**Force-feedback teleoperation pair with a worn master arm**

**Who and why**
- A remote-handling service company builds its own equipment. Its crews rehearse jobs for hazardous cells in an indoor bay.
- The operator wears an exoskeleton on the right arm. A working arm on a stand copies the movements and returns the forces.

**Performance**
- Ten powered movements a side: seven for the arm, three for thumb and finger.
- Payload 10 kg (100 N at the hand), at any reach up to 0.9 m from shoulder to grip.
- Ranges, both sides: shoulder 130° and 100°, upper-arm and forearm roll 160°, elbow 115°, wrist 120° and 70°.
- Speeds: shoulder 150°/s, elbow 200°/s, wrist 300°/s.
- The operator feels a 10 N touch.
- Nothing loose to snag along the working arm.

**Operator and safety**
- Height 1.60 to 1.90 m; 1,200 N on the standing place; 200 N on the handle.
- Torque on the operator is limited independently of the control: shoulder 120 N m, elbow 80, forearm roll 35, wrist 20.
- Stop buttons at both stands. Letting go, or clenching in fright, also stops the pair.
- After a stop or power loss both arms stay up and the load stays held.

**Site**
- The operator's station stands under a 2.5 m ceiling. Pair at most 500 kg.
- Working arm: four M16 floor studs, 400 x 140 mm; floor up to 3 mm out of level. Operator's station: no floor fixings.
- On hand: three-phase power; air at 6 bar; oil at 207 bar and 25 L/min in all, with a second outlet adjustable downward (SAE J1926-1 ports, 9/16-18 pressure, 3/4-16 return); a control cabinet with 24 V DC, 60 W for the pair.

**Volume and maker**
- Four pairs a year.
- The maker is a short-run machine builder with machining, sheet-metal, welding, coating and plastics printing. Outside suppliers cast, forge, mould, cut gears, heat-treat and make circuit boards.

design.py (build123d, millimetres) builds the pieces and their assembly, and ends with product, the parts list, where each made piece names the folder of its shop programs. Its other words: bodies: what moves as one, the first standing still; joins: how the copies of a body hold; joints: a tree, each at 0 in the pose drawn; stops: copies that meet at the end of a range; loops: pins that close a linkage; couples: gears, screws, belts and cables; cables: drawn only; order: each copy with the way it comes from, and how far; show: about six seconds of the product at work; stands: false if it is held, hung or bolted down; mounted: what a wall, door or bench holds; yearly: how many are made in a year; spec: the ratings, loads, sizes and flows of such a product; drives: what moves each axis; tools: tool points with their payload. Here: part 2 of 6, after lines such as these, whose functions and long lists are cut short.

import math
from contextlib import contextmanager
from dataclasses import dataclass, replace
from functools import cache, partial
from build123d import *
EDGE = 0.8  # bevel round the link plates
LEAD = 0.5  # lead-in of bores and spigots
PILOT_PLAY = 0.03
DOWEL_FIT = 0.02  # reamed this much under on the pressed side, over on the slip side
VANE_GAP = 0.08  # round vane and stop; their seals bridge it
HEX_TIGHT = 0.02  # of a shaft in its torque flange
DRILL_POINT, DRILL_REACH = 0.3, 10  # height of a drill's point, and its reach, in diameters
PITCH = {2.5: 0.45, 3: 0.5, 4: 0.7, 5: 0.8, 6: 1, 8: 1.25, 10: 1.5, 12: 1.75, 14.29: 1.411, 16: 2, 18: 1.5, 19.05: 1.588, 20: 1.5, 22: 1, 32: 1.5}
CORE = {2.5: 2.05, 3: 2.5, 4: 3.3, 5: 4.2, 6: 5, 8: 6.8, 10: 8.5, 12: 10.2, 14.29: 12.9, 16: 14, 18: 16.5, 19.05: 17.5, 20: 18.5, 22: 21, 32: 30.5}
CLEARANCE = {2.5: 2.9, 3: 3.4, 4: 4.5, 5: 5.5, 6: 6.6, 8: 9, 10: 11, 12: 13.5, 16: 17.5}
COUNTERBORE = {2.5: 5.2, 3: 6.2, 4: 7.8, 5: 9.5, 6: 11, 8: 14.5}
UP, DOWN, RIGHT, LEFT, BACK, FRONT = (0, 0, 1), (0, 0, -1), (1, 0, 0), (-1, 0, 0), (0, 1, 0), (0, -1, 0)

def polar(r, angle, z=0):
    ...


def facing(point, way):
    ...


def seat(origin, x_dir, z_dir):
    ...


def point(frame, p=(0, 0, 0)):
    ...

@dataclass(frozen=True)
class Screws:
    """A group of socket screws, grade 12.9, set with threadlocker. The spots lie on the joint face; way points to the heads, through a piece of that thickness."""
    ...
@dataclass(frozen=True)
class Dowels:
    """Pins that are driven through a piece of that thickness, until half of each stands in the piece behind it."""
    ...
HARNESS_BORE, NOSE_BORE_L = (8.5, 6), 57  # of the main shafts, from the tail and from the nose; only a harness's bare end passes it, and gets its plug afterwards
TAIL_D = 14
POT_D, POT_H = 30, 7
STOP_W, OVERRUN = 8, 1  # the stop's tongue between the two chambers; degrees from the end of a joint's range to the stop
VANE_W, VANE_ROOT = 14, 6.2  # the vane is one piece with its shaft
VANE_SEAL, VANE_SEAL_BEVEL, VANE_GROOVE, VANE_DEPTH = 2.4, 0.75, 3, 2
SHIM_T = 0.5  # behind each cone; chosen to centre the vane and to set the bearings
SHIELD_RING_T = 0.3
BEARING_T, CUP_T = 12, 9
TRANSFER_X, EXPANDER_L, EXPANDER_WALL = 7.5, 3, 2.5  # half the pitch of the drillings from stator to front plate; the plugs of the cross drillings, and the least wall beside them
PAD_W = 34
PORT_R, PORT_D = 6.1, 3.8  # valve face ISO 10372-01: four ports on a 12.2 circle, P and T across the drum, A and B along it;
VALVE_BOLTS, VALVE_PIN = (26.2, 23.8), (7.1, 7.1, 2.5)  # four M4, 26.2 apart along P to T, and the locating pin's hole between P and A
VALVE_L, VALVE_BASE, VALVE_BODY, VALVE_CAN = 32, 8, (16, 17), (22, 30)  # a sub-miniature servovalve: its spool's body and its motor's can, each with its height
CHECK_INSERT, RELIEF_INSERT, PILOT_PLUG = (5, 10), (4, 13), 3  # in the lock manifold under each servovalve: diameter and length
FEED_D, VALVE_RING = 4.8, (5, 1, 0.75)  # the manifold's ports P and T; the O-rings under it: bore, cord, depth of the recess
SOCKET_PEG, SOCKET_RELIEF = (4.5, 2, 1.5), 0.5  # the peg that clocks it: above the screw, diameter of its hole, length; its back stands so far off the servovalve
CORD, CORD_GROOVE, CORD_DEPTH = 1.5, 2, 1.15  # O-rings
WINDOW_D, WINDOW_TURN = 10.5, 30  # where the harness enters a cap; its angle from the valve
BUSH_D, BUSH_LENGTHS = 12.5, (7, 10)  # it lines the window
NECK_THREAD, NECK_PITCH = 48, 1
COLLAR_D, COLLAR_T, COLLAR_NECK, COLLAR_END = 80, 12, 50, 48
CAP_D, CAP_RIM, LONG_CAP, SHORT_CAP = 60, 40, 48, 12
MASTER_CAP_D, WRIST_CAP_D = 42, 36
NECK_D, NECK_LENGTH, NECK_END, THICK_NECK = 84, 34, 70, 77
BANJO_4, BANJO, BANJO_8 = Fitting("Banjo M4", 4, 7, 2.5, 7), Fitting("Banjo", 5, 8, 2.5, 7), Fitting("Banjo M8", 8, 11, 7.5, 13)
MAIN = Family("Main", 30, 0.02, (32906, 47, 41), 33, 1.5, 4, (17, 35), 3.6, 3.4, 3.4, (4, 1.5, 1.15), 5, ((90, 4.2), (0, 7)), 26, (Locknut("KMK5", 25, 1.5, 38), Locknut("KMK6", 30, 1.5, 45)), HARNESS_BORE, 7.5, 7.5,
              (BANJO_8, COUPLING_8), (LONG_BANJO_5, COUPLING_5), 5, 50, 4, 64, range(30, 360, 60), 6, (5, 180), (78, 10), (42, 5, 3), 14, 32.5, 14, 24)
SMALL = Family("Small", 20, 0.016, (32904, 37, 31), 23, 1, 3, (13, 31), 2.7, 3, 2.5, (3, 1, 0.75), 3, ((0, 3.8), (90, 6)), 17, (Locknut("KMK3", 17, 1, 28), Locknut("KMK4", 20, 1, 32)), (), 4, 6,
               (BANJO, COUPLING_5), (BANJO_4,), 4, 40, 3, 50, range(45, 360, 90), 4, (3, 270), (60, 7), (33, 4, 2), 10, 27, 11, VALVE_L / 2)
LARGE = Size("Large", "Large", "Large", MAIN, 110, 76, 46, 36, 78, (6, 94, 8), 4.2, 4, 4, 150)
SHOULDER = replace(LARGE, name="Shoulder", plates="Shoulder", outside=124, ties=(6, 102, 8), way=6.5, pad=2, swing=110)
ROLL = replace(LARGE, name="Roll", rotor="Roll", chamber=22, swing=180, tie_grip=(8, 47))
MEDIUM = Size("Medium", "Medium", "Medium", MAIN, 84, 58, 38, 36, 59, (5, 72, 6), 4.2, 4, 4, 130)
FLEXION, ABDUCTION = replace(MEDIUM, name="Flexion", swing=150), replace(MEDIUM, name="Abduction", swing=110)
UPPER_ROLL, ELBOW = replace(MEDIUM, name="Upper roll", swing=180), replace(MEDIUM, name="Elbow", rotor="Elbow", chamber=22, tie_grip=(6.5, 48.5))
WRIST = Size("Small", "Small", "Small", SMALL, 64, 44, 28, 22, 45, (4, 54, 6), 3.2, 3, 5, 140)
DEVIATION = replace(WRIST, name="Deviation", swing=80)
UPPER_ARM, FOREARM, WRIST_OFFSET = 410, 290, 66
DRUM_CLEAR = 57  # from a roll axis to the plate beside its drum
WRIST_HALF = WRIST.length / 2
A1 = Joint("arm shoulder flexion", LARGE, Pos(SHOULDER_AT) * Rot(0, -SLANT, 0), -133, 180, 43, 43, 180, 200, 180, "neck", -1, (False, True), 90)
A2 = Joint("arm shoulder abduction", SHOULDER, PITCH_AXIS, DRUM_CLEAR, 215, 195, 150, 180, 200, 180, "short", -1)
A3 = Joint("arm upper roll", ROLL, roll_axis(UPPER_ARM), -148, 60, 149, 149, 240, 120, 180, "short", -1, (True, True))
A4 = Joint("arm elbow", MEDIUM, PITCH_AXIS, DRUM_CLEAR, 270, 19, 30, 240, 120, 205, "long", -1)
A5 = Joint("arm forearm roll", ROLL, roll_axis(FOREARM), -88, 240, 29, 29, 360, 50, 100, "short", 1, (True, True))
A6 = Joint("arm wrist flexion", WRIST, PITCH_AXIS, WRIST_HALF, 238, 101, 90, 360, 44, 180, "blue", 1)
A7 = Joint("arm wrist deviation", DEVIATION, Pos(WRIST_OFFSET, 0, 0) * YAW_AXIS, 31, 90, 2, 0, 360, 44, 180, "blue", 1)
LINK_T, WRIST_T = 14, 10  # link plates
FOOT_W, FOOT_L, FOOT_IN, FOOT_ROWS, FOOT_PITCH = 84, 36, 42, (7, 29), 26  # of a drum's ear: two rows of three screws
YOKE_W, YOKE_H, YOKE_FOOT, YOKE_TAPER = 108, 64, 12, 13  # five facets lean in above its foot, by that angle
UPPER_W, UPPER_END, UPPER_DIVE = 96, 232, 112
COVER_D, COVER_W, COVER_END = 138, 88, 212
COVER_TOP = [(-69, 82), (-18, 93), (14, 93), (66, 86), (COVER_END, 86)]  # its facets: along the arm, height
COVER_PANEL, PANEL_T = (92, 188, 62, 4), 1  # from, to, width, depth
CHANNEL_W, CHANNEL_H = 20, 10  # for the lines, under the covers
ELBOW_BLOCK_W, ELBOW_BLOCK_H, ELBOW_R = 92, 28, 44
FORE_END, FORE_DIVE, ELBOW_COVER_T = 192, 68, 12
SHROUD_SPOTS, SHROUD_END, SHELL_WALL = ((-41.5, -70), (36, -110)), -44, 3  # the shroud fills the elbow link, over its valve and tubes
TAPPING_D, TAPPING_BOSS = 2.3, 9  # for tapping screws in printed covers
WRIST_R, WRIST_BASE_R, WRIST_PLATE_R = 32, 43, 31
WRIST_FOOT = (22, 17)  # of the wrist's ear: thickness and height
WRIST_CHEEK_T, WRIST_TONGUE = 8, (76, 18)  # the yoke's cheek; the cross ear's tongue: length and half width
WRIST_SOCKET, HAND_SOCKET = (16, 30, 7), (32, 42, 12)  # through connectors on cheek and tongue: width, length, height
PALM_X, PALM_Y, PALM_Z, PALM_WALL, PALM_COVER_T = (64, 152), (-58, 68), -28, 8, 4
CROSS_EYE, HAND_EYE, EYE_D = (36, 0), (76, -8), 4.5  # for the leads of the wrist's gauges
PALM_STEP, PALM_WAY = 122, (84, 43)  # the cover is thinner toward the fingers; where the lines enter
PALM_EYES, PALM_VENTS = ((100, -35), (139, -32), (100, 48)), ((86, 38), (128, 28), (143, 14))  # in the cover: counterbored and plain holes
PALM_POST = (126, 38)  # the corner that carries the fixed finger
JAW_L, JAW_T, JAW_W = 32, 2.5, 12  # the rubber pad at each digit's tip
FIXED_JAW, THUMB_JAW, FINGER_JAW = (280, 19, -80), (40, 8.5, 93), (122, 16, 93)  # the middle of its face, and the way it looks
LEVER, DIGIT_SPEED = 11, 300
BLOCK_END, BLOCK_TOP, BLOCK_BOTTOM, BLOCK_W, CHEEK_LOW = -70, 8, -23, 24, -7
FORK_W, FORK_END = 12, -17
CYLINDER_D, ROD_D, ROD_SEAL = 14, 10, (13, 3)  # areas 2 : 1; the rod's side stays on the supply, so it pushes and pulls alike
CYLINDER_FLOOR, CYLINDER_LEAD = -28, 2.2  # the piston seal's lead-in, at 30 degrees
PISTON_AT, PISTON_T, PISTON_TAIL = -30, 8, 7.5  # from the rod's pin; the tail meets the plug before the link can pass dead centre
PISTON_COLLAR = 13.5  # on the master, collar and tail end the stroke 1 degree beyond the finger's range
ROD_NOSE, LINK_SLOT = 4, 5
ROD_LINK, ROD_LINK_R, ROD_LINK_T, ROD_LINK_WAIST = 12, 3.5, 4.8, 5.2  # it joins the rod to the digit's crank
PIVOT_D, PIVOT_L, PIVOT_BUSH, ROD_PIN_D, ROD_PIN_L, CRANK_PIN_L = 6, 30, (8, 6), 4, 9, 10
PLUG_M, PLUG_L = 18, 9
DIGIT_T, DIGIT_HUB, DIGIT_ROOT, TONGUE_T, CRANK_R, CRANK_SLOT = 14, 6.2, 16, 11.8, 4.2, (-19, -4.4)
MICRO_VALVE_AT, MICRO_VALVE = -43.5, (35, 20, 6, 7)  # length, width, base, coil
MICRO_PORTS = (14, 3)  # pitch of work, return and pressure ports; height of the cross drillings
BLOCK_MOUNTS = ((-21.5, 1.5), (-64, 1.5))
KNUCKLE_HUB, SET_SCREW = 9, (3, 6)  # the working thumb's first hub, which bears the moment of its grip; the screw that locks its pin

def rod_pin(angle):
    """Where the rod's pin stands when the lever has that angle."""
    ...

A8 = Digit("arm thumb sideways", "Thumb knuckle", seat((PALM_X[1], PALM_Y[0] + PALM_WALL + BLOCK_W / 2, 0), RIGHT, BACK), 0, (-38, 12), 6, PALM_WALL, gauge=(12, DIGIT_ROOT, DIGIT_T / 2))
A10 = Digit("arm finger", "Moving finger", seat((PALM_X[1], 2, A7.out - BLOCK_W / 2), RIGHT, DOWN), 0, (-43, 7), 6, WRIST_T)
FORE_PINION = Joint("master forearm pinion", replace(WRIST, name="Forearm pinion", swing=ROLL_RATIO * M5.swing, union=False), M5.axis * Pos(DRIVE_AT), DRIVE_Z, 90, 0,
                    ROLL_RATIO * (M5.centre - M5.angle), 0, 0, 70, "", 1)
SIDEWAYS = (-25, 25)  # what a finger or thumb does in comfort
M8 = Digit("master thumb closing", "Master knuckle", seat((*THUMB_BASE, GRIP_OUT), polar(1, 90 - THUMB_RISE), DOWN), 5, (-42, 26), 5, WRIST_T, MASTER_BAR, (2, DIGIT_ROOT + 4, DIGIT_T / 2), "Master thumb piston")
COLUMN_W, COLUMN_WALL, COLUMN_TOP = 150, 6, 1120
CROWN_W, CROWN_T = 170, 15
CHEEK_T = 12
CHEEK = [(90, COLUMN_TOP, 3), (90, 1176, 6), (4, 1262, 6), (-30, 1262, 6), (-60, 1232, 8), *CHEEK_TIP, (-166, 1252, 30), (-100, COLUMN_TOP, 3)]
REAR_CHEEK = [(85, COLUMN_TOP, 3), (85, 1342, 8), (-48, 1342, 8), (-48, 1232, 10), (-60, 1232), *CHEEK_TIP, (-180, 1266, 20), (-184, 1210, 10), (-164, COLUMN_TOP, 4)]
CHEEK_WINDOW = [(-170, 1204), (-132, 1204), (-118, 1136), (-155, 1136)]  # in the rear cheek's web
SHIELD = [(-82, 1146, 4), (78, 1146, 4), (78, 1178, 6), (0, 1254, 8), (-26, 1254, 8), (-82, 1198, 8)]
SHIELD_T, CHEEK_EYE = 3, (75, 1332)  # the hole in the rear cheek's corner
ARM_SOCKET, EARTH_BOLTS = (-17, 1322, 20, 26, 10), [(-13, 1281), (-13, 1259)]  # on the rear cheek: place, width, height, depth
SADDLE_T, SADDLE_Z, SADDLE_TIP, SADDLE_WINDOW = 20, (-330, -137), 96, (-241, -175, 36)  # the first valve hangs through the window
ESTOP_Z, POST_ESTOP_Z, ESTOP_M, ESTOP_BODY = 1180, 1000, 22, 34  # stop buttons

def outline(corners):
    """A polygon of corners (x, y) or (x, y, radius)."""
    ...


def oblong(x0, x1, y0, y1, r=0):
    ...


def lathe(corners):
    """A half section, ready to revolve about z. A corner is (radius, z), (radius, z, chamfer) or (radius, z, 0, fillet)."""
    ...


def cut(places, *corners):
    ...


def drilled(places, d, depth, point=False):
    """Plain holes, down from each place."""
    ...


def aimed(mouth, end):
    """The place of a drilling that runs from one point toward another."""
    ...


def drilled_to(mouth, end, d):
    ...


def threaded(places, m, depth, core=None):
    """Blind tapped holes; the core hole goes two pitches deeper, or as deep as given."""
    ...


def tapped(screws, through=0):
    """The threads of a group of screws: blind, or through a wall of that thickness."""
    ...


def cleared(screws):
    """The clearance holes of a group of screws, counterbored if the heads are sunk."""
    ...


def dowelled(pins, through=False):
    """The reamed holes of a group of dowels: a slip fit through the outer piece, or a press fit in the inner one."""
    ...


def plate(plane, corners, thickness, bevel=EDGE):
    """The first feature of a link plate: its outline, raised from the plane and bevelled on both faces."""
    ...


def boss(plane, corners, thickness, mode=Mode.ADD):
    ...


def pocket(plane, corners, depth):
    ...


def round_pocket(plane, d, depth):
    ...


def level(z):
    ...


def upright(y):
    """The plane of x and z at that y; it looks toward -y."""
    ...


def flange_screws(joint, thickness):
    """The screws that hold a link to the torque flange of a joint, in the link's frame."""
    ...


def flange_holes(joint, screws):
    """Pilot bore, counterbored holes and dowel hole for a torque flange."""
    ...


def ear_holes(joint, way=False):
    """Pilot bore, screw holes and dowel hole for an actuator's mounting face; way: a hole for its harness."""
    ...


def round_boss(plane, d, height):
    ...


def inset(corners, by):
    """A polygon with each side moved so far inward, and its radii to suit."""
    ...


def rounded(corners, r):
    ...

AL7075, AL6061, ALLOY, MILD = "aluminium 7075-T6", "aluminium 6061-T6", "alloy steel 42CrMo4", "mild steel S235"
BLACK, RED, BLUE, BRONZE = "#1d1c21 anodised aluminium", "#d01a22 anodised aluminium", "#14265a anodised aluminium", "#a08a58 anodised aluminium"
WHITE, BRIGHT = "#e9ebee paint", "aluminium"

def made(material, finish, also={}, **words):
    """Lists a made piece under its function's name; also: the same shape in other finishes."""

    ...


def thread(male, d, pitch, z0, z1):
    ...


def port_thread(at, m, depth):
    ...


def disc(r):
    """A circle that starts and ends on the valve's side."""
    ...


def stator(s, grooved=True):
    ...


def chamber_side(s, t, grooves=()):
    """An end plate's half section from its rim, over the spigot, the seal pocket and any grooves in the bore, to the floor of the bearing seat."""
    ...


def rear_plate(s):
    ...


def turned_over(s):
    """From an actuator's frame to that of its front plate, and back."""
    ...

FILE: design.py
def front_plate(s):
    """It is the rotary union too: pressure and return enter its face from the stator, and pass from two galleries into the shaft."""
    f, t, back = s.family, s.family.plates[1], turned_over(s)
    ties, (bore, cord, recess) = s.tie_screws(t), f.face_ring
    with BuildPart() as part:
        revolve(lathe([((f.bearing[1] - f.tight) / 2, 0, LEAD), (s.outside / 2, 0, 1), *chamber_side(s, t, f.grooves)]), Axis.Z)
        drilled(ties.places, CLEARANCE[ties.m], t)
        drilled([facing((x, y, 0), DOWN) for x, y, _ in ties.spots], COUNTERBORE[ties.m], ties.through - ties.grip)
        for port, ends in zip(s.face_ports(), s.cross_drillings()):
            face, mouth, end = (point(back, p) for p in (port.position, *ends))
            r, low = f.passage / 2 + 0.15, mouth[2] - t - f.passage / 4
            cut([Pos(face)], (0, 0), (bore / 2 + cord, 0), (bore / 2 + cord, -recess), (r, -recess), (r, low), (0, low - 2 * DRILL_POINT * r))
            drilled([aimed(mouth, end) * Pos(0, 0, 1)], f.expander - DOWEL_FIT, EXPANDER_L + 1.3)
            drilled_to(mouth, end, f.expander - 0.5)
    return part.part


def shaft(s, grooved=True):
    """Shaft and vane; two drillings lead pressure and return from the galleries to its end."""
    f, half, (front_nut, rear_nut) = s.family, s.chamber / 2 - VANE_GAP, s.family.nuts
    j, land, corner = (f.journal + f.tight) / 2, f.land / 2, f.journal / 2 - 0.2
    front, neck, top, end = s.body - BEARING_T - SHIM_T, s.body - 0.5, s.length + 1, s.length + f.tip
    (rear_floor, rear_run), (front_floor, front_run) = rear_nut.relief, front_nut.relief
    inside = [(0, end), (0, -f.tail)]
    if f.bores:
        (wide, narrow), step = (d / 2 for d in f.bores), end - NOSE_BORE_L
        inside = [(narrow, end, 0.3), (narrow, step), (wide, step - 0.45), (wide, -f.tail, LEAD)]
    with BuildPart() as part:
        revolve(lathe([inside[-1], (TAIL_D / 2, -f.tail, LEAD), (TAIL_D / 2, -rear_nut.height), (rear_nut.d / 2, -rear_nut.height, 0.8),
                       (rear_nut.d / 2, 0.5 - rear_run), (rear_floor, 0.5 - rear_run), (rear_floor, 0.5), (j, 0.5), (j, BEARING_T + SHIM_T), (land, BEARING_T + SHIM_T, LEAD),
                       (land, s.middle - half, 0, f.fillet), (s.hub / 2, s.middle - half), (s.hub / 2, s.middle + half), (land, s.middle + half, 0, f.fillet),
                       (land, front, LEAD), (j, front), (j, neck), (corner, neck), (corner, top, LEAD), (front_floor, top), (front_floor, top + front_run),
                       (front_nut.d / 2, top + front_run), (front_nut.d / 2, end, 0.8), *inside[:-1]]), Axis.Z)
        with BuildSketch(level(neck)):
            Circle(s.hub / 2)
            RegularPolygon((f.hexagon + HEX_TIGHT) / 2, 6, major_radius=False, mode=Mode.SUBTRACT)
        extrude(amount=top - neck, mode=Mode.SUBTRACT)
        with BuildSketch(level(s.middle)) as vane:
            Rectangle(VANE_W, s.bore, align=(Align.CENTER, Align.MAX))
            Circle(s.bore / 2 - VANE_GAP, mode=Mode.INTERSECT)
            fillet(vane.vertices().group_by(Axis.Y)[0], s.root + 0.3)
            disc(s.hub / 2)
            fillet([v for v in vane.vertices() if abs(math.hypot(v.X, v.Y) - s.hub / 2) < 1e-6 and v.Y < 0], VANE_ROOT)
            Circle(land, mode=Mode.SUBTRACT)
        extrude(amount=half, both=True)
        if grooved:  # over the tip and down both ends
            w, inside = VANE_GROOVE / 2, half - VANE_DEPTH
            pocket(upright(-s.cord_floor), oblong(-w, w, s.middle - half, s.middle + half), s.bore)
            for k in (-1, 1):
                pocket(upright(-s.cord_end), oblong(-w, w, *sorted((s.middle + k * inside, s.middle + k * (half + w))), w), s.bore)
        for port, (angle, spot), z in zip(s.nose_ports(), f.feeds, f.galleries):
            mouth, depth = polar(land, angle, s.body - z), DRILL_REACH * CORE[f.nose[0].m]
            threaded([port], f.nose[0].m, f.nose[0].tapped, depth)
            drilled([facing(mouth, polar(1, angle))], spot, 0.5, point=True)
            drilled_to(mouth, point(port, (0, 0, 0.5 - depth)), f.passage)
    return part.part


def vane_seal(s):
    """One moulding over the vane's tip and down both its ends; its square corners fill those of the chamber. It stands 0.4 proud all round."""
    back, inside = s.cord_floor, s.chamber / 2 - VANE_GAP - VANE_DEPTH
    half = [(s.cord_end, inside), (s.cord_end, inside + VANE_SEAL), (back + VANE_SEAL, inside + VANE_SEAL)]
    corners = [(back, inside), *half, *[(y, -z) for y, z in reversed(half)], (back, -inside)]
    with BuildPart() as part:
        plate(Plane.YZ.offset(-VANE_SEAL / 2), [(-y, s.middle + z) for y, z in corners], VANE_SEAL, VANE_SEAL_BEVEL)
    return part.part


def shaft_threads(s):
    (front, rear), end = s.family.nuts, s.length + s.family.tip
    return [thread(True, front.d, front.pitch, end, s.length + 1 + front.relief[1]), thread(True, rear.d, rear.pitch, -rear.height, 0.5 - rear.relief[1])]


def web_slots(f):
    """The six curved slots of a torque flange: the ends of their middle lines, in degrees."""
    circle, length, width = f.webs
    beside = math.degrees(math.asin((length + width) / circle))
    return [(a + beside, a + 60 - beside) for a in range(0, 360, 60)]


def torque_flange(f):
    """Hub and rim are joined by six thin webs, two opposite ones with a gauge, so that side load and tilt cancel. Its output face is z = 0."""
    (d, t), pilot, hub = f.flange, f.pilot / 2 - PILOT_PLAY / 2, SHIELD_RING_T - f.flange[1] - 1
    with BuildPart() as part:
        revolve(lathe([(0, hub), (f.journal / 2 + 3, hub), (f.journal / 2 + 3, -t), (d / 2, -t, LEAD), (d / 2, 0, LEAD), (pilot, 0), (pilot, 2, LEAD), (0, 2)]), Axis.Z)
        with BuildSketch():
            RegularPolygon(f.hexagon / 2, 6, major_radius=False)
            for start, end in web_slots(f):
                SlotArc(Edge.make_circle(f.webs[0] / 2, start_angle=start, end_angle=end), f.webs[2])
        extrude(amount=2 * t, both=True, mode=Mode.SUBTRACT)
        drilled([Pos(spot) for spot in f.spots()], f.m, t)
        drilled([Pos(f.pin())], f.dowel[0] - DOWEL_FIT, t)
    return part.part


def cap_screws(f, flange_t, sunk):
    """Every other one passes the cap's flange and the ear, into the actuator's rear plate; by the holes between, a key reaches the ear's screws."""
    return Screws(f.spots(), DOWN, f.m, f.ear + flange_t, sunk, bite=1.7 * f.m - 0.8 * (f is SMALL))


def pot_seat(f):
    """A cap's half section from the floor of the potentiometer's seat, over its spigot round the locknut, to the ear's outer face."""
    front, nut, spigot = POT_H - f.tail, f.nuts[1].outside / 2 + 0.5, f.pilot / 2 - 0.04
    return [(POT_D / 2 - 2, -f.tail), (POT_D / 2, -f.tail), (POT_D / 2, front, 0.3), (nut, front), (nut, front + 2.5), (spigot, front + 2.5, LEAD), (spigot, -f.ear)]


def window_at(f, d):
    return facing(polar(d / 2, 90 + WINDOW_TURN, -f.window), polar(1, 90 + WINDOW_TURN))


def flanged_cap(f, flange_d, flange_t, d):
    back, end = -f.ear - flange_t, -f.window - 10
    with BuildPart() as part:
        revolve(lathe([*pot_seat(f), (flange_d / 2, -f.ear, LEAD), (flange_d / 2, back, LEAD), (d / 2, back), (d / 2, end, 1.5), (0, end), (0, end + 3), (POT_D / 2 - 2, end + 3)]), Axis.Z)
        drilled([Pos(spot) for spot in f.spots(-f.ear)], CLEARANCE[f.m], flange_t)
        drilled([window_at(f, d)], BUSH_D, d / 2)
    return part.part


COLLAR_SCREWS, BLACK_CAP_SCREWS, SMALL_CAP_SCREWS = cap_screws(MAIN, COLLAR_T, True), cap_screws(MAIN, 6, False), cap_screws(SMALL, 4, False)
THICK_COLLAR_SCREWS = replace(COLLAR_SCREWS, through=CAP_RIM, most=COLLAR_SCREWS.through - COLLAR_SCREWS.m)


def male_neck(rim, end):
    """Corners of a neck's thread, from the shoulder at rim to its end."""
    r = NECK_THREAD / 2
    return [(r - 1, rim), (r - 1, rim - 2), (r, rim - 2), (r, end, 0.8)]


def collar(neck):
    back, inside = -MAIN.ear - COLLAR_T, COLLAR_NECK / 2 - 5
    with BuildPart() as part:
        revolve(lathe([*pot_seat(MAIN), (COLLAR_D / 2, -MAIN.ear, LEAD), (COLLAR_D / 2, back, 1), (neck / 2, back), (neck / 2, -CAP_RIM),
                       *male_neck(-CAP_RIM, -COLLAR_END), (inside, -COLLAR_END, LEAD), (inside, -MAIN.tail - 3), (POT_D / 2 - 2, -MAIN.tail - 3)]), Axis.Z)
        cleared(THICK_COLLAR_SCREWS if neck > COLLAR_NECK else COLLAR_SCREWS)
        if neck == COLLAR_NECK:
            drilled([facing(polar(COLLAR_D / 2 - 5, angle, back), DOWN) for angle in range(0, 360, 60)], 3, 4, point=True)
        drilled([window_at(MAIN, neck)], BUSH_D, neck / 2)
    return part.part


COLLAR_THREAD = thread(True, NECK_THREAD, NECK_PITCH, -CAP_RIM - 2, -COLLAR_END)


@made(AL6061, BRONZE, {"Black collar": BLACK}, threads=[COLLAR_THREAD])
def make_collar():
    return collar(COLLAR_NECK)


@made(AL6061, BLACK, threads=[COLLAR_THREAD])
def make_shoulder_collar():
    return collar(THICK_NECK)


def screw_cap(length):
    """Its rim is z = 0."""
    r, deep = NECK_THREAD / 2, length - 2
    with BuildPart() as part:
        revolve(lathe([(r, 0, LEAD), (CAP_D / 2, 0, LEAD), (CAP_D / 2, -length, 1.5), (0, -length), (0, -deep), (r, -deep)] if length < 20 else
                      [(r, 0, LEAD), (CAP_D / 2, 0, LEAD), (CAP_D / 2, -5), (CAP_D / 2 - 1, -5), (CAP_D / 2 - 1, -7), (CAP_D / 2, -7), (CAP_D / 2, 1 - length, 1.5),
                       (r, 1 - length), (r, -length), (0, -length), (0, 1 - deep), (r - 0.5, 1 - deep), (r - 0.5, -10), (r, -10)]), Axis.Z)
        if length == LONG_CAP:  # for a pin spanner
            drilled([facing((x, 0, -length), DOWN) for x in (-5, 5)], 2.5, 1.2, point=True)
    return part.part


CAP_THREAD = thread(False, NECK_THREAD, NECK_PITCH, 0, CAP_RIM - COLLAR_END - 0.5)


@made(AL6061, RED, threads=[CAP_THREAD])
def make_long_cap():
    return screw_cap(LONG_CAP)


@made(AL6061, RED, {"Black short cap": BLACK}, threads=[CAP_THREAD])
def make_short_cap():
    return screw_cap(SHORT_CAP)


@made(AL6061, BRONZE, threads=[CAP_THREAD, thread(True, NECK_THREAD, NECK_PITCH, -NECK_LENGTH - 2, -NECK_LENGTH - 8)])
def make_shoulder_neck():
    r, inside = NECK_THREAD / 2, COLLAR_NECK / 2 - 5
    with BuildPart() as part:
        revolve(lathe([(r, 0, LEAD), (NECK_D / 2, 0, 1), (NECK_D / 2, 12 - NECK_LENGTH, 1), (NECK_END / 2, 12 - NECK_LENGTH), (NECK_END / 2, -NECK_LENGTH, 1),
                       *male_neck(-NECK_LENGTH, -NECK_LENGTH - 8), (inside, -NECK_LENGTH - 8, LEAD), (inside, -11), (r, -11)]), Axis.Z)
    return part.part


@made(AL6061, BLACK)
def make_master_cap():
    return flanged_cap(MAIN, COLLAR_D - 2, 6, MASTER_CAP_D)


@made(AL6061, BLUE, {"Black wrist cap": BLACK})
def make_wrist_cap():
    return flanged_cap(SMALL, SMALL.flange[0], 4, WRIST_CAP_D)


@made(AL7075, BLACK)
def make_shoulder_stator():
    return stator(SHOULDER)


@made(AL7075, BLACK)
def make_shoulder_rear_plate():
    return rear_plate(SHOULDER)


@made(AL7075, BLACK)
def make_shoulder_front_plate():
    return front_plate(SHOULDER)


@made(AL7075, BLACK)
def make_large_stator():
    return stator(LARGE)


@made(AL7075, BLACK)
def make_large_rear_plate():
    return rear_plate(LARGE)


@made(AL7075, BLACK)
def make_large_front_plate():
    return front_plate(LARGE)


@made(ALLOY, "ground steel", threads=shaft_threads(LARGE))
def make_large_shaft():
    return shaft(LARGE)


@made(AL7075, BLACK)
def make_roll_stator():
    return stator(ROLL)


@made(ALLOY, "ground steel", threads=shaft_threads(ROLL))
def make_roll_shaft():
    return shaft(ROLL)


@made(AL7075, BLACK)
def make_medium_stator():
    return stator(MEDIUM)


@made(AL7075, BLACK)
def make_flexion_stator():
    return stator(FLEXION)


@made(AL7075, BLACK)
def make_abduction_stator():
    return stator(ABDUCTION)


@made(AL7075, BLACK)
def make_upper_roll_stator():
    return stator(UPPER_ROLL)


@made(AL7075, BLACK)
def make_elbow_stator():
    return stator(ELBOW)


@made(ALLOY, "ground steel", threads=shaft_threads(ELBOW))
def make_elbow_shaft():
    return shaft(ELBOW)


@made(AL7075, BLACK)
def make_medium_rear_plate():
    return rear_plate(MEDIUM)


@made(AL7075, BLACK, {"Blue front plate": "#14558c anodised aluminium"})
def make_medium_front_plate():
    return front_plate(MEDIUM)


@made(ALLOY, "ground steel", threads=shaft_threads(MEDIUM))
def make_medium_shaft():
    return shaft(MEDIUM)


@made(AL7075, BLACK)
def make_small_stator():
    return stator(WRIST)


@made(AL7075, BLACK)
def make_deviation_stator():
    return stator(DEVIATION)


@made(AL7075, BLACK)
def make_forearm_pinion_stator():
    return stator(FORE_PINION.size)


@made(AL7075, BLACK)
def make_small_rear_plate():
    return rear_plate(WRIST)


@made(AL7075, BLACK)
def make_small_front_plate():
    return front_plate(WRIST)


@made(ALLOY, "ground steel", threads=shaft_threads(WRIST))
def make_small_shaft():
    return shaft(WRIST)


@made("rubber NBR", "black rubber")
def make_large_vane_seal():
    return vane_seal(LARGE)


@made("rubber NBR", "black rubber")
def make_roll_vane_seal():
    return vane_seal(ROLL)


@made("rubber NBR", "black rubber")
def make_medium_vane_seal():
    return vane_seal(MEDIUM)


@made("rubber NBR", "black rubber")
def make_small_vane_seal():
    return vane_seal(WRIST)


@made("rubber NBR", "black rubber")
def make_elbow_vane_seal():
    return vane_seal(ELBOW)


def manifold_inserts(f):
    """The mouths of the two checks, of the two reliefs and of the two pilot drillings."""
    return ([Pos(0, k * PORT_R, f.lock) for k in (-1, 1)], [facing((-PAD_W / 2, k * PORT_R, f.lock / 2 - 2), LEFT) for k in (-1, 1)],
            [facing((PAD_W / 2, k * PORT_R, f.lock / 2), RIGHT) for k in (-1, 1)])


def lock_manifold(s):
    """A sandwich plate under the servovalve. Its line ports feed P and T, which pass it from face to face. A and B each pass a check, which P holds open, and have a relief into T."""
    f, back, (bore, cord, recess) = s.family, s.valve.inverse(), VALVE_RING
    _, reliefs, pilots = manifold_inserts(f)
    ports = [back * port for port in s.valve_ports()]
    with BuildPart() as part:
        plate(level(0), oblong(-PAD_W / 2, PAD_W / 2, -VALVE_L / 2, f.lock_end, 1.5), f.lock, 0)
        drilled([back * at * Pos(0, 0, f.lock) for at in s.valve_screws().places], CLEARANCE[4], f.lock)
        drilled([Pos(*VALVE_PIN[:2], f.lock)], VALVE_PIN[2], 2.3, point=True)
        for d, angles in ((FEED_D, (0, 180)), (CHECK_INSERT[0] - DOWEL_FIT, (90, 270))):
            cut([facing(polar(PORT_R, a), DOWN) for a in angles], (0, 0), (bore / 2 + cord, 0), (bore / 2 + cord, -recess), (d / 2, -recess), (d / 2, -f.lock), (0, -f.lock))
        threaded(ports, f.inlet[0].m, f.inlet[0].tapped, f.inlet[0].tapped + PITCH[f.inlet[0].m] * 1.6)
        drilled(ports, f.tube - 1, f.lock_end + PORT_R + 1.5, point=True)
        drilled(reliefs, RELIEF_INSERT[0] - DOWEL_FIT, PAD_W / 2 - 1, point=True)
        drilled(pilots, PILOT_PLUG - DOWEL_FIT, EXPANDER_L + 1.3, point=True)
        drilled(pilots, PILOT_PLUG - 0.5, PAD_W / 2 - 1.5, point=True)
        threaded([back * s.socket(side) for side in (-1, 1)], 3, 4.8)
        if f.bores:
            drilled([back * s.socket(side) * Pos(SOCKET_PEG[0], 0) for side in (-1, 1)], SOCKET_PEG[1], SOCKET_PEG[2] + 0.5, point=True)
    return part.part


@made(AL7075, BLACK)
def make_main_lock_manifold():
    return lock_manifold(LARGE)


@made(AL7075, BLACK)
def make_small_lock_manifold():
    return lock_manifold(WRIST)


@made(ALLOY, "blackened steel")
def make_main_torque_flange():
    return torque_flange(MAIN)


@made(ALLOY, "blackened steel")
def make_small_torque_flange():
    return torque_flange(SMALL)


# ================================================================ working arm; each piece lies in the frame of its link


def foot_screws(joint, frame, through):
    """Six screws through the plate beside a drum, into the foot of its ear; frame is the joint's axis."""
    spots = [(-DRUM_CLEAR, k * FOOT_PITCH, joint.rear - row) for row in FOOT_ROWS for k in (-1, 0, 1)]
    return Screws(spots, LEFT, 6, through, frame=frame)


def drum_ear(joint):
    """It carries a roll drum by its rear face, which is z = 0; the foot looks toward -x."""
    joint, r = replace(joint, axis=Location(), out=joint.size.length), joint.size.outside / 2
    screws = foot_screws(joint, Location(), LINK_T)
    with BuildPart() as part:
        with BuildSketch(level(-MAIN.ear)) as shape:
            Circle(r)
            with Locations((-DRUM_CLEAR, 0)):
                Rectangle(DRUM_CLEAR, FOOT_W, align=(Align.MIN, Align.CENTER))
            fillet([v for v in shape.vertices() if abs(abs(v.Y) - FOOT_W / 2) < 1e-6 and v.X > 1 - DRUM_CLEAR], 10)
        extrude(amount=MAIN.ear)
        chamfer(faces().sort_by(Axis.Z)[-1].edges(), EDGE)
        boss(level(-FOOT_L), oblong(-DRUM_CLEAR, -FOOT_IN, -FOOT_W / 2, FOOT_W / 2), FOOT_L - MAIN.ear)
        ear_holes(joint)
        tapped(replace(screws, spots=screws.spots[:3]))
        tapped(replace(screws, spots=screws.spots[3:]), DRUM_CLEAR - FOOT_IN)
    return part.part


@made(AL7075, BLACK)
def make_saddle_ear():
    return drum_ear(A1)


@made(AL7075, BLACK)
def make_drum_ear():
    return drum_ear(A5)


@made(AL7075, BLACK)
def make_upper_arm_ear():
    return drum_ear(A3)


SADDLE_FOOT = foot_screws(A1, Location(), SADDLE_T)
CHEEK_SCREWS = [Screws([(-DRUM_CLEAR - SADDLE_T / 2, side * CROWN_W / 2, -z) for z in (228, 280, 315)], (0, side, 0), 6, CHEEK_T, frame=A1.axis) for side in (-1, 1)]
CROWN_SCREWS = [Screws([(x, side * CROWN_W / 2, COLUMN_TOP + CROWN_T / 2) for x in (-70, -25, 25, 70)], (0, side, 0), 6, CHEEK_T) for side in (-1, 1)]
SHIELD_SCREWS = Screws([(x, -CROWN_W / 2 - CHEEK_T, z) for x, z in ((-70, 1156), (68, 1156), (-13, 1244))], FRONT, 4, SHIELD_T, sunk=False, bite=7)
ARM_SOCKET_AT = seat((ARM_SOCKET[0], CROWN_W / 2, ARM_SOCKET[1]), RIGHT, FRONT)
ARM_SOCKET_SCREW = Screws([(0, 0, 0)], UP, 4, ARM_SOCKET[4], sunk=False, frame=ARM_SOCKET_AT)
EARTH_SCREWS = Screws([(x, CROWN_W / 2, z) for x, z in EARTH_BOLTS], FRONT, 8, 0, sunk=False, bite=10)
CHEEK_STOP = facing((20, CROWN_W / 2 + CHEEK_T, ESTOP_Z), BACK)


@made(AL6061, BLACK)
def make_saddle():
    (low, high), half = SADDLE_Z, CROWN_W / 2
    with BuildPart() as part:
        plate(Plane.YZ.offset(-DRUM_CLEAR - SADDLE_T), [(-half, low, 4), (half, low, 4), (half, -212, 10), (SADDLE_TIP / 2, -175, 12), (SADDLE_TIP / 2, high, 8),
                                                        (-SADDLE_TIP / 2, high, 8), (-SADDLE_TIP / 2, -175, 12), (-half, -212, 10)], SADDLE_T)
        pocket(Plane.YZ.offset(-DRUM_CLEAR - SADDLE_T), oblong(-SADDLE_WINDOW[2], SADDLE_WINDOW[2], *SADDLE_WINDOW[:2], 4.2), SADDLE_T)
        cleared(SADDLE_FOOT)
        for screws in CHEEK_SCREWS:
            tapped(replace(screws, frame=Location()))
    return part.part


@made(AL6061, BLACK)
def make_front_cheek():
    with BuildPart() as part:
        plate(upright(-CROWN_W / 2), CHEEK, CHEEK_T)
        cleared(CHEEK_SCREWS[0])
        cleared(CROWN_SCREWS[0])
        tapped(SHIELD_SCREWS, CHEEK_T)
    return part.part


@made(AL6061, BLACK, threads=[port_thread(CHEEK_STOP, ESTOP_M, CHEEK_T)])
def make_rear_cheek():
    with BuildPart() as part:
        plate(upright(CROWN_W / 2 + CHEEK_T), REAR_CHEEK, CHEEK_T)
        pocket(upright(CROWN_W / 2 + CHEEK_T), rounded(CHEEK_WINDOW, 4.2), CHEEK_T)
        cleared(CHEEK_SCREWS[1])
        cleared(CROWN_SCREWS[1])
        drilled([CHEEK_STOP], ESTOP_M, CHEEK_T)
        drilled([facing((CHEEK_EYE[0], CROWN_W / 2 + CHEEK_T, CHEEK_EYE[1]), BACK)], CLEARANCE[6], CHEEK_T)
        for screws in (ARM_SOCKET_SCREW, EARTH_SCREWS):
            tapped(screws, CHEEK_T)
    return part.part


@made("aluminium 5052-H32", BLACK)
def make_bracket_shield():
    with BuildPart() as part:
        plate(upright(-CROWN_W / 2 - CHEEK_T), SHIELD, SHIELD_T, 0)
        cleared(SHIELD_SCREWS)
    return part.part


YOKE_FLANGE = flange_screws(A1, YOKE_H)
YOKE_SCREWS = Screws([(x, -A2.rear, A1.out + z) for x in (-32, 32) for z in (10, 30, 50)], BACK, 6, MAIN.ear)
YOKE_FACETS = range(180, 361, 45)


def shoulder_yoke(facets):
    half, corner = YOKE_W / 2, YOKE_W / 2 * math.tan(math.pi / 8)
    with BuildPart() as part:
        boss(level(A1.out), [(-half, -A2.rear), (-half, -corner), (-corner, -half), (corner, -half), (half, -corner), (half, -A2.rear)], YOKE_H)
        for angle in facets:
            split(bisect_by=Plane(polar(half, angle, A1.out + YOKE_FOOT), z_dir=polar(1, angle, math.tan(math.radians(YOKE_TAPER)))), keep=Keep.BOTTOM)
        flange_holes(A1, YOKE_FLANGE)
        tapped(YOKE_SCREWS)
    return part.part


@made(AL7075, BLACK)
def make_shoulder_yoke():
    return shoulder_yoke(YOKE_FACETS)


@made(AL7075, BLACK)
def make_shoulder_ear():
    r, half = SHOULDER.outside / 2, YOKE_W / 2 - 6
    with BuildPart() as part:
        plate(upright(MAIN.ear - A2.rear), [(-r, r, r), (r, r, r), (r, -25, 55), (half, -55, 20), (half, A1.out, 5), (-half, A1.out, 5), (-half, -55, 20), (-r, -25, 55)], MAIN.ear)
        ear_holes(A2)
        cleared(YOKE_SCREWS)
    return part.part


UPPER_FLANGE, UPPER_FOOT = flange_screws(A2, LINK_T), foot_screws(A3, A3.axis, LINK_T)
COVER_Z = A2.out + LINK_T
COVER_SCREWS = Screws([(x, side * y, COVER_Z) for x, y in ((-30, 42), (76, 36), (200, 36)) for side in (-1, 1)], UP, 4, 24, most=6)
PANEL_Z = COVER_TOP[-1][1] - COVER_PANEL[3]
PANEL_SCREWS = Screws([(x, side * (COVER_PANEL[2] / 2 - 5), PANEL_Z) for x in (COVER_PANEL[0] + 14, sum(COVER_PANEL[:2]) / 2, COVER_PANEL[1] - 8) for side in (-1, 1)], UP, 2.5, PANEL_T, sunk=False, bite=4)


@made(AL7075, BLACK)
def make_upper_arm_plate():
    r, half = SHOULDER.outside / 2 + 3, UPPER_W / 2
    with BuildPart() as part:
        plate(level(A2.out), [(-r, r, r), (-r, -r, r), (25, -r, 60), (62, -half, 20), (UPPER_END, -half, 10), (UPPER_END, half, 10), (62, half, 20), (25, r, 60)], LINK_T)
        flange_holes(A2, UPPER_FLANGE)
        cleared(UPPER_FOOT)
        tapped(COVER_SCREWS)
        pocket(level(A2.out), oblong(UPPER_DIVE - 22, UPPER_DIVE + 10, -CHANNEL_W / 2, CHANNEL_W / 2, CHANNEL_W / 2), LINK_T)
    return part.part


def channel(z, hub, end):
    """The room under a cover in which the lines turn from the hollow shaft to the link."""
    with BuildSketch(level(z)) as room:
        Circle(hub)
        add(outline(oblong(0, end, -CHANNEL_W / 2, CHANNEL_W / 2, CHANNEL_W / 2)))
    extrude(room.sketch, CHANNEL_H, dir=UP, mode=Mode.SUBTRACT)

@made(AL6061, BLACK)
def make_shoulder_cover():
    r, half = COVER_D / 2, COVER_W / 2
    start, end, width, depth = COVER_PANEL
    with BuildPart() as part:
        boss(level(COVER_Z), [(-r, r, r), (-r, -r, r), (32, -r, 62), (58, -half, 10), (COVER_END, -half, 6), (COVER_END, half, 6), (58, half, 10), (32, r, 62)], 30)
        boss(upright(r), [*COVER_TOP, (COVER_END, COVER_Z), (-r, COVER_Z)], COVER_D, Mode.INTERSECT)
        pocket(level(PANEL_Z), oblong(start, end, -width / 2, width / 2, 5), depth)
        channel(COVER_Z, 25, UPPER_DIVE + 10)
        cleared(COVER_SCREWS)
        tapped(PANEL_SCREWS)
    return part.part


@made("aluminium 5052-H32", "#2a2a2c anodised aluminium")
def make_shoulder_panel():
    start, end, width, _ = COVER_PANEL
    with BuildPart() as part:
        plate(level(PANEL_Z), oblong(start + 0.5, end - 0.5, 0.5 - width / 2, width / 2 - 0.5, 4.5), PANEL_T, 0)
        cleared(PANEL_SCREWS)
    return part.part


ELBOW_FLANGE = flange_screws(A3, ELBOW_BLOCK_H)
ELBOW_SCREWS = Screws([(x, -A4.rear, A3.out + z) for x in (-37, 37) for z in (8, 21)], BACK, 6, MAIN.ear)
SHROUD_SCREWS = Screws([(x, -A4.rear, z) for x, z in SHROUD_SPOTS], BACK, 3, MAIN.ear, bite=10, most=6)


@made(AL7075, BLACK)
def make_elbow_block():
    half = ELBOW_BLOCK_W / 2
    with BuildPart() as part:
        plate(level(A3.out), [(-half, -A4.rear), (-half, -half, 36), (half, -half, 36), (half, -A4.rear)], ELBOW_BLOCK_H)
        flange_holes(A3, ELBOW_FLANGE)
        tapped(ELBOW_SCREWS)
    return part.part


@made(AL7075, BLACK)
def make_elbow_side_plate():
    r = ELBOW_R
    with BuildPart() as part:
        plate(upright(MAIN.ear - A4.rear), [(-r, r, r), (r, r, r), (r, -26, 20), (30, -50, 20), (30, -84, 14), (48, -106, 10), (48, A3.out, 6),
                                            (-48, A3.out, 10), (-48, -60, 40), (-r, -20, 40)], MAIN.ear)
        ear_holes(A4, way=True)
        cleared(ELBOW_SCREWS)
        drilled([facing((x, -A4.rear, z), FRONT) for x, z in ((-38, -56), (-40, -90), (-14, -76), (-10, -104))], 5, MAIN.ear)
        cleared(SHROUD_SCREWS)
        drilled([facing((-29, -A4.rear, z), FRONT) for z in range(-70, -110, -12)], 3, MAIN.ear)
    return part.part


@made("PA12", "#24242a plastic")
def make_elbow_shroud():
    floor, half, length = A3.out + ELBOW_BLOCK_H, ELBOW_BLOCK_W / 2, -A4.rear - SHROUD_END
    skin = [(-half, floor - 9), (half - 2, floor - 9), (half - 2, -110, 10), (22, -74, 16), (22, 0), (-half, 0)]  # the forearm folds against its waist
    with BuildPart() as part:
        boss(upright(-A4.rear), skin, length)
        chamfer(faces().sort_by(Axis.Y)[0].edges(), 1.5)
        pocket(upright(-A4.rear), inset(skin, SHELL_WALL), length - SHELL_WALL)
        pocket(upright(-A4.rear), oblong(-half, half, floor - 9, floor), length)
        pocket(upright(-A4.rear), oblong(-half, half, -20, 0), length)
        round_pocket(upright(-A4.rear), MEDIUM.outside + 2, length)
        for spot in SHROUD_SCREWS.spots:
            round_boss(Plane(spot, z_dir=FRONT), TAPPING_BOSS + 1, 18)
        drilled(SHROUD_SCREWS.places, TAPPING_D, 14)
    return part.part


FORE_FLANGE, FORE_FOOT = flange_screws(A4, LINK_T), foot_screws(A5, A5.axis, LINK_T)
ELBOW_COVER_SCREWS = Screws([(x, y, COVER_Z) for x, y in ((0, 36), (0, -36), (62, 24), (62, -24))], UP, 3, ELBOW_COVER_T, most=6)


@made(AL7075, BLACK)
def make_forearm_plate():
    r = ELBOW_R
    with BuildPart() as part:
        plate(level(A4.out), [(-r, r, r), (-r, -r, r), (130, -r, 40), (FORE_END, -26, 8), (FORE_END, 26, 8), (130, r, 40)], LINK_T)
        flange_holes(A4, FORE_FLANGE)
        cleared(FORE_FOOT)
        tapped(ELBOW_COVER_SCREWS)
        pocket(level(A4.out), oblong(FORE_DIVE - 26, FORE_DIVE + 8, -CHANNEL_W / 2, CHANNEL_W / 2, CHANNEL_W / 2), LINK_T)
    return part.part


@made(AL6061, BLACK)
def make_elbow_cover():
    r = ELBOW_R - 2
    with BuildPart() as part:
        plate(level(COVER_Z), [(-r, r, r), (-r, -r, r), (20, -r, 60), (FORE_DIVE + 12, -30, 10), (FORE_DIVE + 12, 30, 10), (20, r, 60)], ELBOW_COVER_T, 0)
        chamfer(faces().sort_by(Axis.Z)[-1].edges(), 1.5)
        channel(COVER_Z, 25, FORE_DIVE + 8)
        cleared(ELBOW_COVER_SCREWS)
    return part.part


WRIST_FLANGE = flange_screws(A5, LINK_T)
WRIST_FOOT_Y = WRIST_HALF + WRIST_FOOT[0] / 2
WRIST_EAR_SCREWS = Screws([(x, WRIST_FOOT_Y + y, A5.out + LINK_T) for x in (-17, 0, 17) for y in (-5.5, 5.5)], DOWN, 5, LINK_T, bite=9)
WRIST_EAR_DOWELS = Dowels([(x, WRIST_FOOT_Y, A5.out + LINK_T) for x in (-26, 26)], DOWN, 5, LINK_T)
WRIST_CHEEK_SCREWS = Screws([(WRIST_R, WRIST_HALF + SMALL.ear / 2, z) for z in (-46, -32)], RIGHT, 4, WRIST_CHEEK_T)
WRIST_SOCKET_AT = seat((WRIST_R + WRIST_CHEEK_T, 36, A5.out + LINK_T + 9), UP, RIGHT)
HAND_SOCKET_AT = seat((WRIST_OFFSET + WRIST_TONGUE[0] - HAND_SOCKET[1] / 2, A7.rear - SMALL.ear, 0), UP, FRONT)
WRIST_SOCKET_SCREW, HAND_SOCKET_SCREW = (Screws([(0, 0, 0)], UP, 4, size[2], sunk=False, frame=at) for size, at in ((WRIST_SOCKET, WRIST_SOCKET_AT), (HAND_SOCKET, HAND_SOCKET_AT)))
CROSS_FLANGE = flange_screws(A6, WRIST_T)
CROSS_SCREWS = Screws([(WRIST_OFFSET + x, A7.rear - SMALL.ear / 2, A6.out) for x in (-20, 0, 20)], UP, 5, WRIST_T, bite=8)
CROSS_DOWELS = Dowels([(WRIST_OFFSET + x, *CROSS_SCREWS.spots[0][1:]) for x in (-10, 10)], UP, 5, WRIST_T)


@made(AL7075, BLACK)
def make_wrist_yoke():
    r, edge = WRIST_BASE_R, WRIST_HALF + WRIST_FOOT[0]
    with BuildPart() as part:
        plate(level(A5.out), [(-WRIST_R - 1, edge + 1, 3), (-r, 28, 20), (-r, -r, r), (r, -r, r), (r, 28, 20), (WRIST_R + 1, edge + 1, 3)], LINK_T)
        flange_holes(A5, WRIST_FLANGE)
        cleared(WRIST_EAR_SCREWS)
        dowelled(WRIST_EAR_DOWELS, through=True)
    return part.part


@made(AL7075, BLACK)
def make_wrist_ear():
    """It carries wrist and hand, on a foot with two rows of screws."""
    r, low, (thickness, height) = WRIST_R, A5.out + LINK_T, WRIST_FOOT
    with BuildPart() as part:
        boss(upright(WRIST_HALF + SMALL.ear), [(-r, r, r), (r, r, r), (r, low), (-r, low)], SMALL.ear)
        chamfer(faces().sort_by(Axis.Y)[0].edges(), EDGE)
        boss(upright(WRIST_HALF + thickness), oblong(-r, r, low, low + height), thickness - SMALL.ear)
        ear_holes(A6, way=True)
        tapped(WRIST_EAR_SCREWS)
        dowelled(WRIST_EAR_DOWELS)
        tapped(WRIST_CHEEK_SCREWS)
    return part.part


@made(AL6061, BLACK)
def make_wrist_yoke_cheek():
    """It closes the yoke over tubes and valve."""
    low, edge = A5.out + LINK_T, WRIST_HALF + SMALL.ear
    with BuildPart() as part:
        plate(Plane.YZ.offset(WRIST_R), [(-30, low, 2), (edge, low, 2), (edge, -24, 3), (-18, -24, 6), (-30, -40, 6)], WRIST_CHEEK_T)
        cleared(WRIST_CHEEK_SCREWS)
        tapped(WRIST_SOCKET_SCREW, WRIST_CHEEK_T)
    return part.part


@made(AL7075, BLACK)
def make_wrist_cross_plate():
    r, edge = WRIST_PLATE_R, A7.rear - SMALL.ear - 1
    with BuildPart() as part:
        plate(level(A6.out), [(-r, r, r), (-r, -r, r), (18, -r, 10), (WRIST_OFFSET - WRIST_R, edge, 5), (WRIST_OFFSET + WRIST_R, edge, 3), (WRIST_OFFSET + WRIST_R, r, 20)], WRIST_T)
        flange_holes(A6, CROSS_FLANGE)
        cleared(CROSS_SCREWS)
        dowelled(CROSS_DOWELS, through=True)
        drilled([Pos(*CROSS_EYE, A6.out + WRIST_T)], EYE_D, WRIST_T)
    return part.part


@made(AL7075, BLACK)
def make_wrist_cross_ear():
    r, (tip, half) = WRIST_R, WRIST_TONGUE
    with BuildPart() as part:
        plate(upright(A7.rear).shift_origin((WRIST_OFFSET, A7.rear, 0)), [(-r, -r, r), (18, -r, 26), (r, -half, 6), (tip, -half, 3), (tip, half, 3), (r, half, 6), (r, A6.out), (-r, A6.out)], SMALL.ear)
        ear_holes(A7)
        tapped(CROSS_SCREWS)
        dowelled(CROSS_DOWELS)
        tapped(HAND_SOCKET_SCREW, SMALL.ear)
    return part.part


# ================================================================ hands

HAND_FLANGE = flange_screws(A7, WRIST_T)
PALM_SPOTS = [(PALM_X[0] + 5, PALM_Y[0] + 5), (PALM_X[0] + 5, PALM_Y[1] - 5), (PALM_X[0] + PALM_WALL / 2, 22), (PALM_STEP - 8, PALM_Y[1] - 5), (110, PALM_Y[0] + 5)]
PALM_SCREWS = Screws([(x, y, A7.out) for x, y in PALM_SPOTS], UP, 4, WRIST_T)
PALM_COVER_SCREWS = Screws([(x, y, PALM_Z) for x, y in PALM_SPOTS], DOWN, 4, PALM_COVER_T, sunk=False)
FINGER_LUG, FINGER_Z = 14, PALM_Z + 14  # the fixed finger's lug, and its middle plane
FINGER_SCREWS = Screws([(PALM_X[1], y, FINGER_Z) for y in (44, 57)], RIGHT, 5, FINGER_LUG, sunk=False)


@made(AL7075, BLACK)
def make_hand_plate():
    r, (x0, x1), (y0, y1) = WRIST_PLATE_R, PALM_X, PALM_Y
    with BuildPart() as part:
        plate(level(A7.out), [(-r, r, r), (-r, -r, r), (30, -r, 20), (x0 - 2, y0, 6), (x1, y0, 4), (x1, y1, 4), (x0 - 2, y1, 6), (30, r, 20)], WRIST_T)
        flange_holes(A7, HAND_FLANGE)
        cleared(PALM_SCREWS)
        cleared(A10.screws())
        pocket(level(A7.out), oblong(PALM_WAY[0] - 14, PALM_WAY[0] + 14, PALM_WAY[1] - 10, PALM_WAY[1] + 10, 8), WRIST_T)  # for the lines
        drilled([Pos(*HAND_EYE, A7.out + WRIST_T)], EYE_D, WRIST_T)
    return part.part


@made(AL6061, BLACK)
def make_palm():
    (x0, x1), (y0, y1), (px, py), w = PALM_X, PALM_Y, PALM_POST, PALM_WALL
    with BuildPart() as part:
        plate(level(PALM_Z), [(x0, y0, 4), (x1, y0), (x1, y0 + w), (x0 + w, y0 + w, 8.5), (x0 + w, y1 - w, 8.5), (px, y1 - w, 8.5), (px, py, 4), (x1, py), (x1, y1), (x0, y1, 4)], A7.out - PALM_Z, 0)
        for screws in (PALM_SCREWS, PALM_COVER_SCREWS, FINGER_SCREWS):
            tapped(screws)
        cleared(A8.screws())
    return part.part


@made(AL6061, "#282223 anodised aluminium")
def make_palm_cover():
    (x0, x1), (y0, y1) = PALM_X, PALM_Y
    with BuildPart() as part:
        plate(level(PALM_Z - PALM_COVER_T), [(x0, y0, 4), (x1, y0, 10), (x1 + 34, -22, 6), (x1 + 30, -12, 4), (x1, -6, 6), (x1, y1, 2), (x0, y1, 4)], PALM_COVER_T, 0)
        pocket(level(PALM_Z - PALM_COVER_T), oblong(PALM_STEP, 2 * x1, 2 * y0, 2 * y1), 1)
        pocket(level(PALM_Z - PALM_COVER_T), oblong(96, 101, -24, 34, 2.5), 1)
        cleared(PALM_COVER_SCREWS)
        cut([facing((x, y, PALM_Z - PALM_COVER_T), DOWN) for x, y in PALM_EYES], (0, 0), (6, 0), (6, -2), (2.5, -2), (2.5, -PALM_COVER_T), (0, -PALM_COVER_T))
        drilled([facing((x, y, PALM_Z), UP) for x, y in PALM_VENTS], 2.5, PALM_COVER_T)
    return part.part


def jaw_at(jaw, z=0, flipped=False):
    """The frame of a jaw pad: the middle of its face, which looks along +y; the tip lies at +x."""
    x, y, way = jaw
    return Pos(x, y, z) * Rot(0, 0, way - 90) * Rot(0, 180 * flipped, 0)


FIXED_JAW_AT = jaw_at(FIXED_JAW, FINGER_Z, True)


def straight_tip(at, thickness):
    """The corners of a digit's end, so thick under its pad: round the tip from the back, and along the pad's bed."""
    corners = ((JAW_L / 2, -JAW_T - thickness, 2), (JAW_L / 2, -JAW_T, 0.5), (-JAW_L / 2 - 4, -JAW_T, 20))
    return [(*point(at, (x, y, 0))[:2], r) for x, y, r in corners]


@made("rubber", "#b4b6ba rubber")
def make_jaw_pad():
    with BuildPart() as part:
        plate(upright(0), oblong(-JAW_L / 2, JAW_L / 2 - 1, -JAW_W / 2, JAW_W / 2, 1), JAW_T, 0)
    return part.part


@made(AL7075, BRIGHT)
def make_fixed_finger():
    x, lug = PALM_X[1], PALM_X[1] + FINGER_LUG
    with BuildPart() as part:
        plate(level(FINGER_Z - 10), [(x, -4, 3), *straight_tip(FIXED_JAW_AT, 9)[::-1], (lug, 18, 8), (lug, PALM_Y[1], 4), (x, PALM_Y[1])], 20, 0)
        cleared(FINGER_SCREWS)
    return part.part


def micro_valve_screws():
    return Screws([(MICRO_VALVE_AT + k * MICRO_PORTS[0] / 2, BLOCK_TOP, 7.5 * j) for k in (-1, 1) for j in (-1, 1)], BACK, 2.5, MICRO_VALVE[2], sunk=False, bite=4)


def micro_ports():
    """Pressure and return, in a digit cylinder's side."""
    return [Pos(MICRO_VALVE_AT + k * MICRO_PORTS[0], MICRO_PORTS[1], BLOCK_W / 2) for k in (1, 0)]


CYLINDER_REAR = facing((BLOCK_END, -LEVER, 0), LEFT)


@made(AL7075, BLACK, threads=[port_thread(CYLINDER_REAR, PLUG_M, PLUG_L + 2.5)])
def make_digit_cylinder():
    floor, thread_end, core_end = BLOCK_END - CYLINDER_FLOOR, -PLUG_L - 2.5, -PLUG_L - 5.5
    with BuildPart() as part:
        plate(level(-BLOCK_W / 2), [(BLOCK_END, BLOCK_BOTTOM), (FORK_END, BLOCK_BOTTOM), (FORK_END, CHEEK_LOW, 4.2), (BLOCK_TOP, CHEEK_LOW, -CHEEK_LOW),
                                    (BLOCK_TOP, BLOCK_TOP, BLOCK_TOP), (BLOCK_END, BLOCK_TOP)], BLOCK_W, 0)
        pocket(upright(BLOCK_TOP), oblong(FORK_END, 2 * BLOCK_TOP, -FORK_W / 2, FORK_W / 2, 3.2), BLOCK_TOP - BLOCK_BOTTOM)
        cut([CYLINDER_REAR], (0, 0), (PLUG_M / 2, 0), (PLUG_M / 2, thread_end), (CORE[PLUG_M] / 2, thread_end), (CORE[PLUG_M] / 2, core_end), (CYLINDER_D / 2, core_end - CYLINDER_LEAD),
            (CYLINDER_D / 2, floor), (ROD_SEAL[0] / 2, floor), (ROD_SEAL[0] / 2, floor - ROD_SEAL[1]), (ROD_D / 2 + 0.01, floor - ROD_SEAL[1]), (ROD_D / 2 + 0.01, BLOCK_END + 10), (0, BLOCK_END + 10))
        drilled([Pos(0, 0, BLOCK_W / 2)], PIVOT_BUSH[0] - DOWEL_FIT, BLOCK_W)
        pitch, height = MICRO_PORTS
        drilled([facing((MICRO_VALVE_AT + k * pitch, BLOCK_TOP, 0), BACK) for k in (-1, 1)], 2.2, BLOCK_TOP + LEVER - 5)  # work port to the piston, pressure to the rod's side
        drilled([facing((MICRO_VALVE_AT, BLOCK_TOP, 0), BACK)], 2.2, BLOCK_TOP - height)  # return
        threaded(micro_ports(), BANJO.m, BANJO.stud + 2.5, BLOCK_W / 2 + 2)
        tapped(micro_valve_screws())
        threaded([facing((x, y, -BLOCK_W / 2), DOWN) for x, y in BLOCK_MOUNTS], 4, 8)
    return part.part


def digit_piston(swing=None):
    """Its axis is z, with the cross pin at z = 0. With a swing, its tail meets the plug and its collar the cylinder's floor just beyond the two ends."""
    rod, r, ring = (ROD_D - 0.02) / 2, (CYLINDER_D - 0.05) / 2, CYLINDER_D / 2 - CORD_DEPTH
    back, front, g = PISTON_AT - PISTON_T / 2, PISTON_AT + PISTON_T / 2, CORD_GROOVE / 2
    tail, shoulder = back - PISTON_TAIL, [(r, front, LEAD), (rod, front)]
    if swing:
        tail, collar = round(BLOCK_END + PLUG_L - rod_pin(swing[0] - OVERRUN), 1), round(CYLINDER_FLOOR - rod_pin(swing[1] + OVERRUN), 1)
        shoulder = [(r, front - 0.4), (PISTON_COLLAR / 2, front), (PISTON_COLLAR / 2, collar), (rod, collar)]
    with BuildPart() as part:
        revolve(lathe([(0, tail), (4, tail, LEAD), (4, back), (r, back, LEAD), (r, PISTON_AT - g), (ring, PISTON_AT - g), (ring, PISTON_AT + g), (r, PISTON_AT + g),
                       *shoulder, (rod, ROD_NOSE, LEAD), (0, ROD_NOSE)]), Axis.Z)
        pocket(Plane.YZ.offset(-ROD_D), oblong(-LINK_SLOT / 2, LINK_SLOT / 2, -ROD_LINK_R - LINK_SLOT / 2, 2 * ROD_NOSE, LINK_SLOT / 2), 2 * ROD_D)
        drilled([facing((0, ROD_D / 2, 0), BACK)], ROD_PIN_D - DOWEL_FIT, ROD_D)
    return part.part


@made("stainless steel 303", "stainless steel")
def make_digit_piston():
    return digit_piston()


@made("stainless steel 303", "stainless steel")
def make_master_thumb_piston():
    return digit_piston(M8.swing)


@made("stainless steel 303", "stainless steel")
def make_master_finger_piston():
    return digit_piston(SIDEWAYS)


@made("phosphor bronze", "bronze")
def make_rod_link():
    """The rod's pin is its origin; its waist clears the digit's hub."""
    notch = 8
    with BuildPart() as part:
        with BuildSketch(), Locations((ROD_LINK / 2, 0)):
            SlotCenterToCenter(ROD_LINK, 2 * ROD_LINK_R)
            with Locations(*[(0, k * (ROD_LINK_WAIST / 2 + notch)) for k in (-1, 1)]):
                Circle(notch, mode=Mode.SUBTRACT)
        extrude(amount=ROD_LINK_T / 2, both=True)
        drilled([Pos(x, 0, ROD_LINK_T) for x in (0, ROD_LINK)], ROD_PIN_D + DOWEL_FIT, 2 * ROD_LINK_T)
    return part.part


CRANK_TIP = -LEVER - CRANK_R
HEEL, CROWN = [(CRANK_R, CRANK_TIP, CRANK_R), (CRANK_R, -DIGIT_HUB, 2.2)], (-DIGIT_HUB, DIGIT_HUB, DIGIT_HUB)  # of a digit that points along x


def digit(body, h=DIGIT_HUB):
    """A digit on its pivot: the back of hub and crank, then the given outline. It is thinned to enter the fork, and slotted for the link."""
    boss(level(-DIGIT_T / 2), [(-h, -2.5, 6 if h == DIGIT_HUB else 3), (-CRANK_R, -5.5, 4), (-CRANK_R, CRANK_TIP, CRANK_R), *body], DIGIT_T)
    for z in (TONGUE_T / 2, -DIGIT_T / 2):
        round_pocket(level(z), 2 * DIGIT_ROOT, (DIGIT_T - TONGUE_T) / 2)
    pocket(Plane.YZ.offset(-h), oblong(*CRANK_SLOT, -LINK_SLOT / 2, LINK_SLOT / 2, 1.6), h + CRANK_R + 0.3)
    drilled([Pos(0, 0, DIGIT_T)], PIVOT_D - DOWEL_FIT, 2 * DIGIT_T)
    drilled([Pos(0, -LEVER, DIGIT_T)], ROD_PIN_D - DOWEL_FIT, 2 * DIGIT_T)


SET_SCREW_AT = facing((0, PIVOT_D / 2 + SET_SCREW[1], 0), BACK)
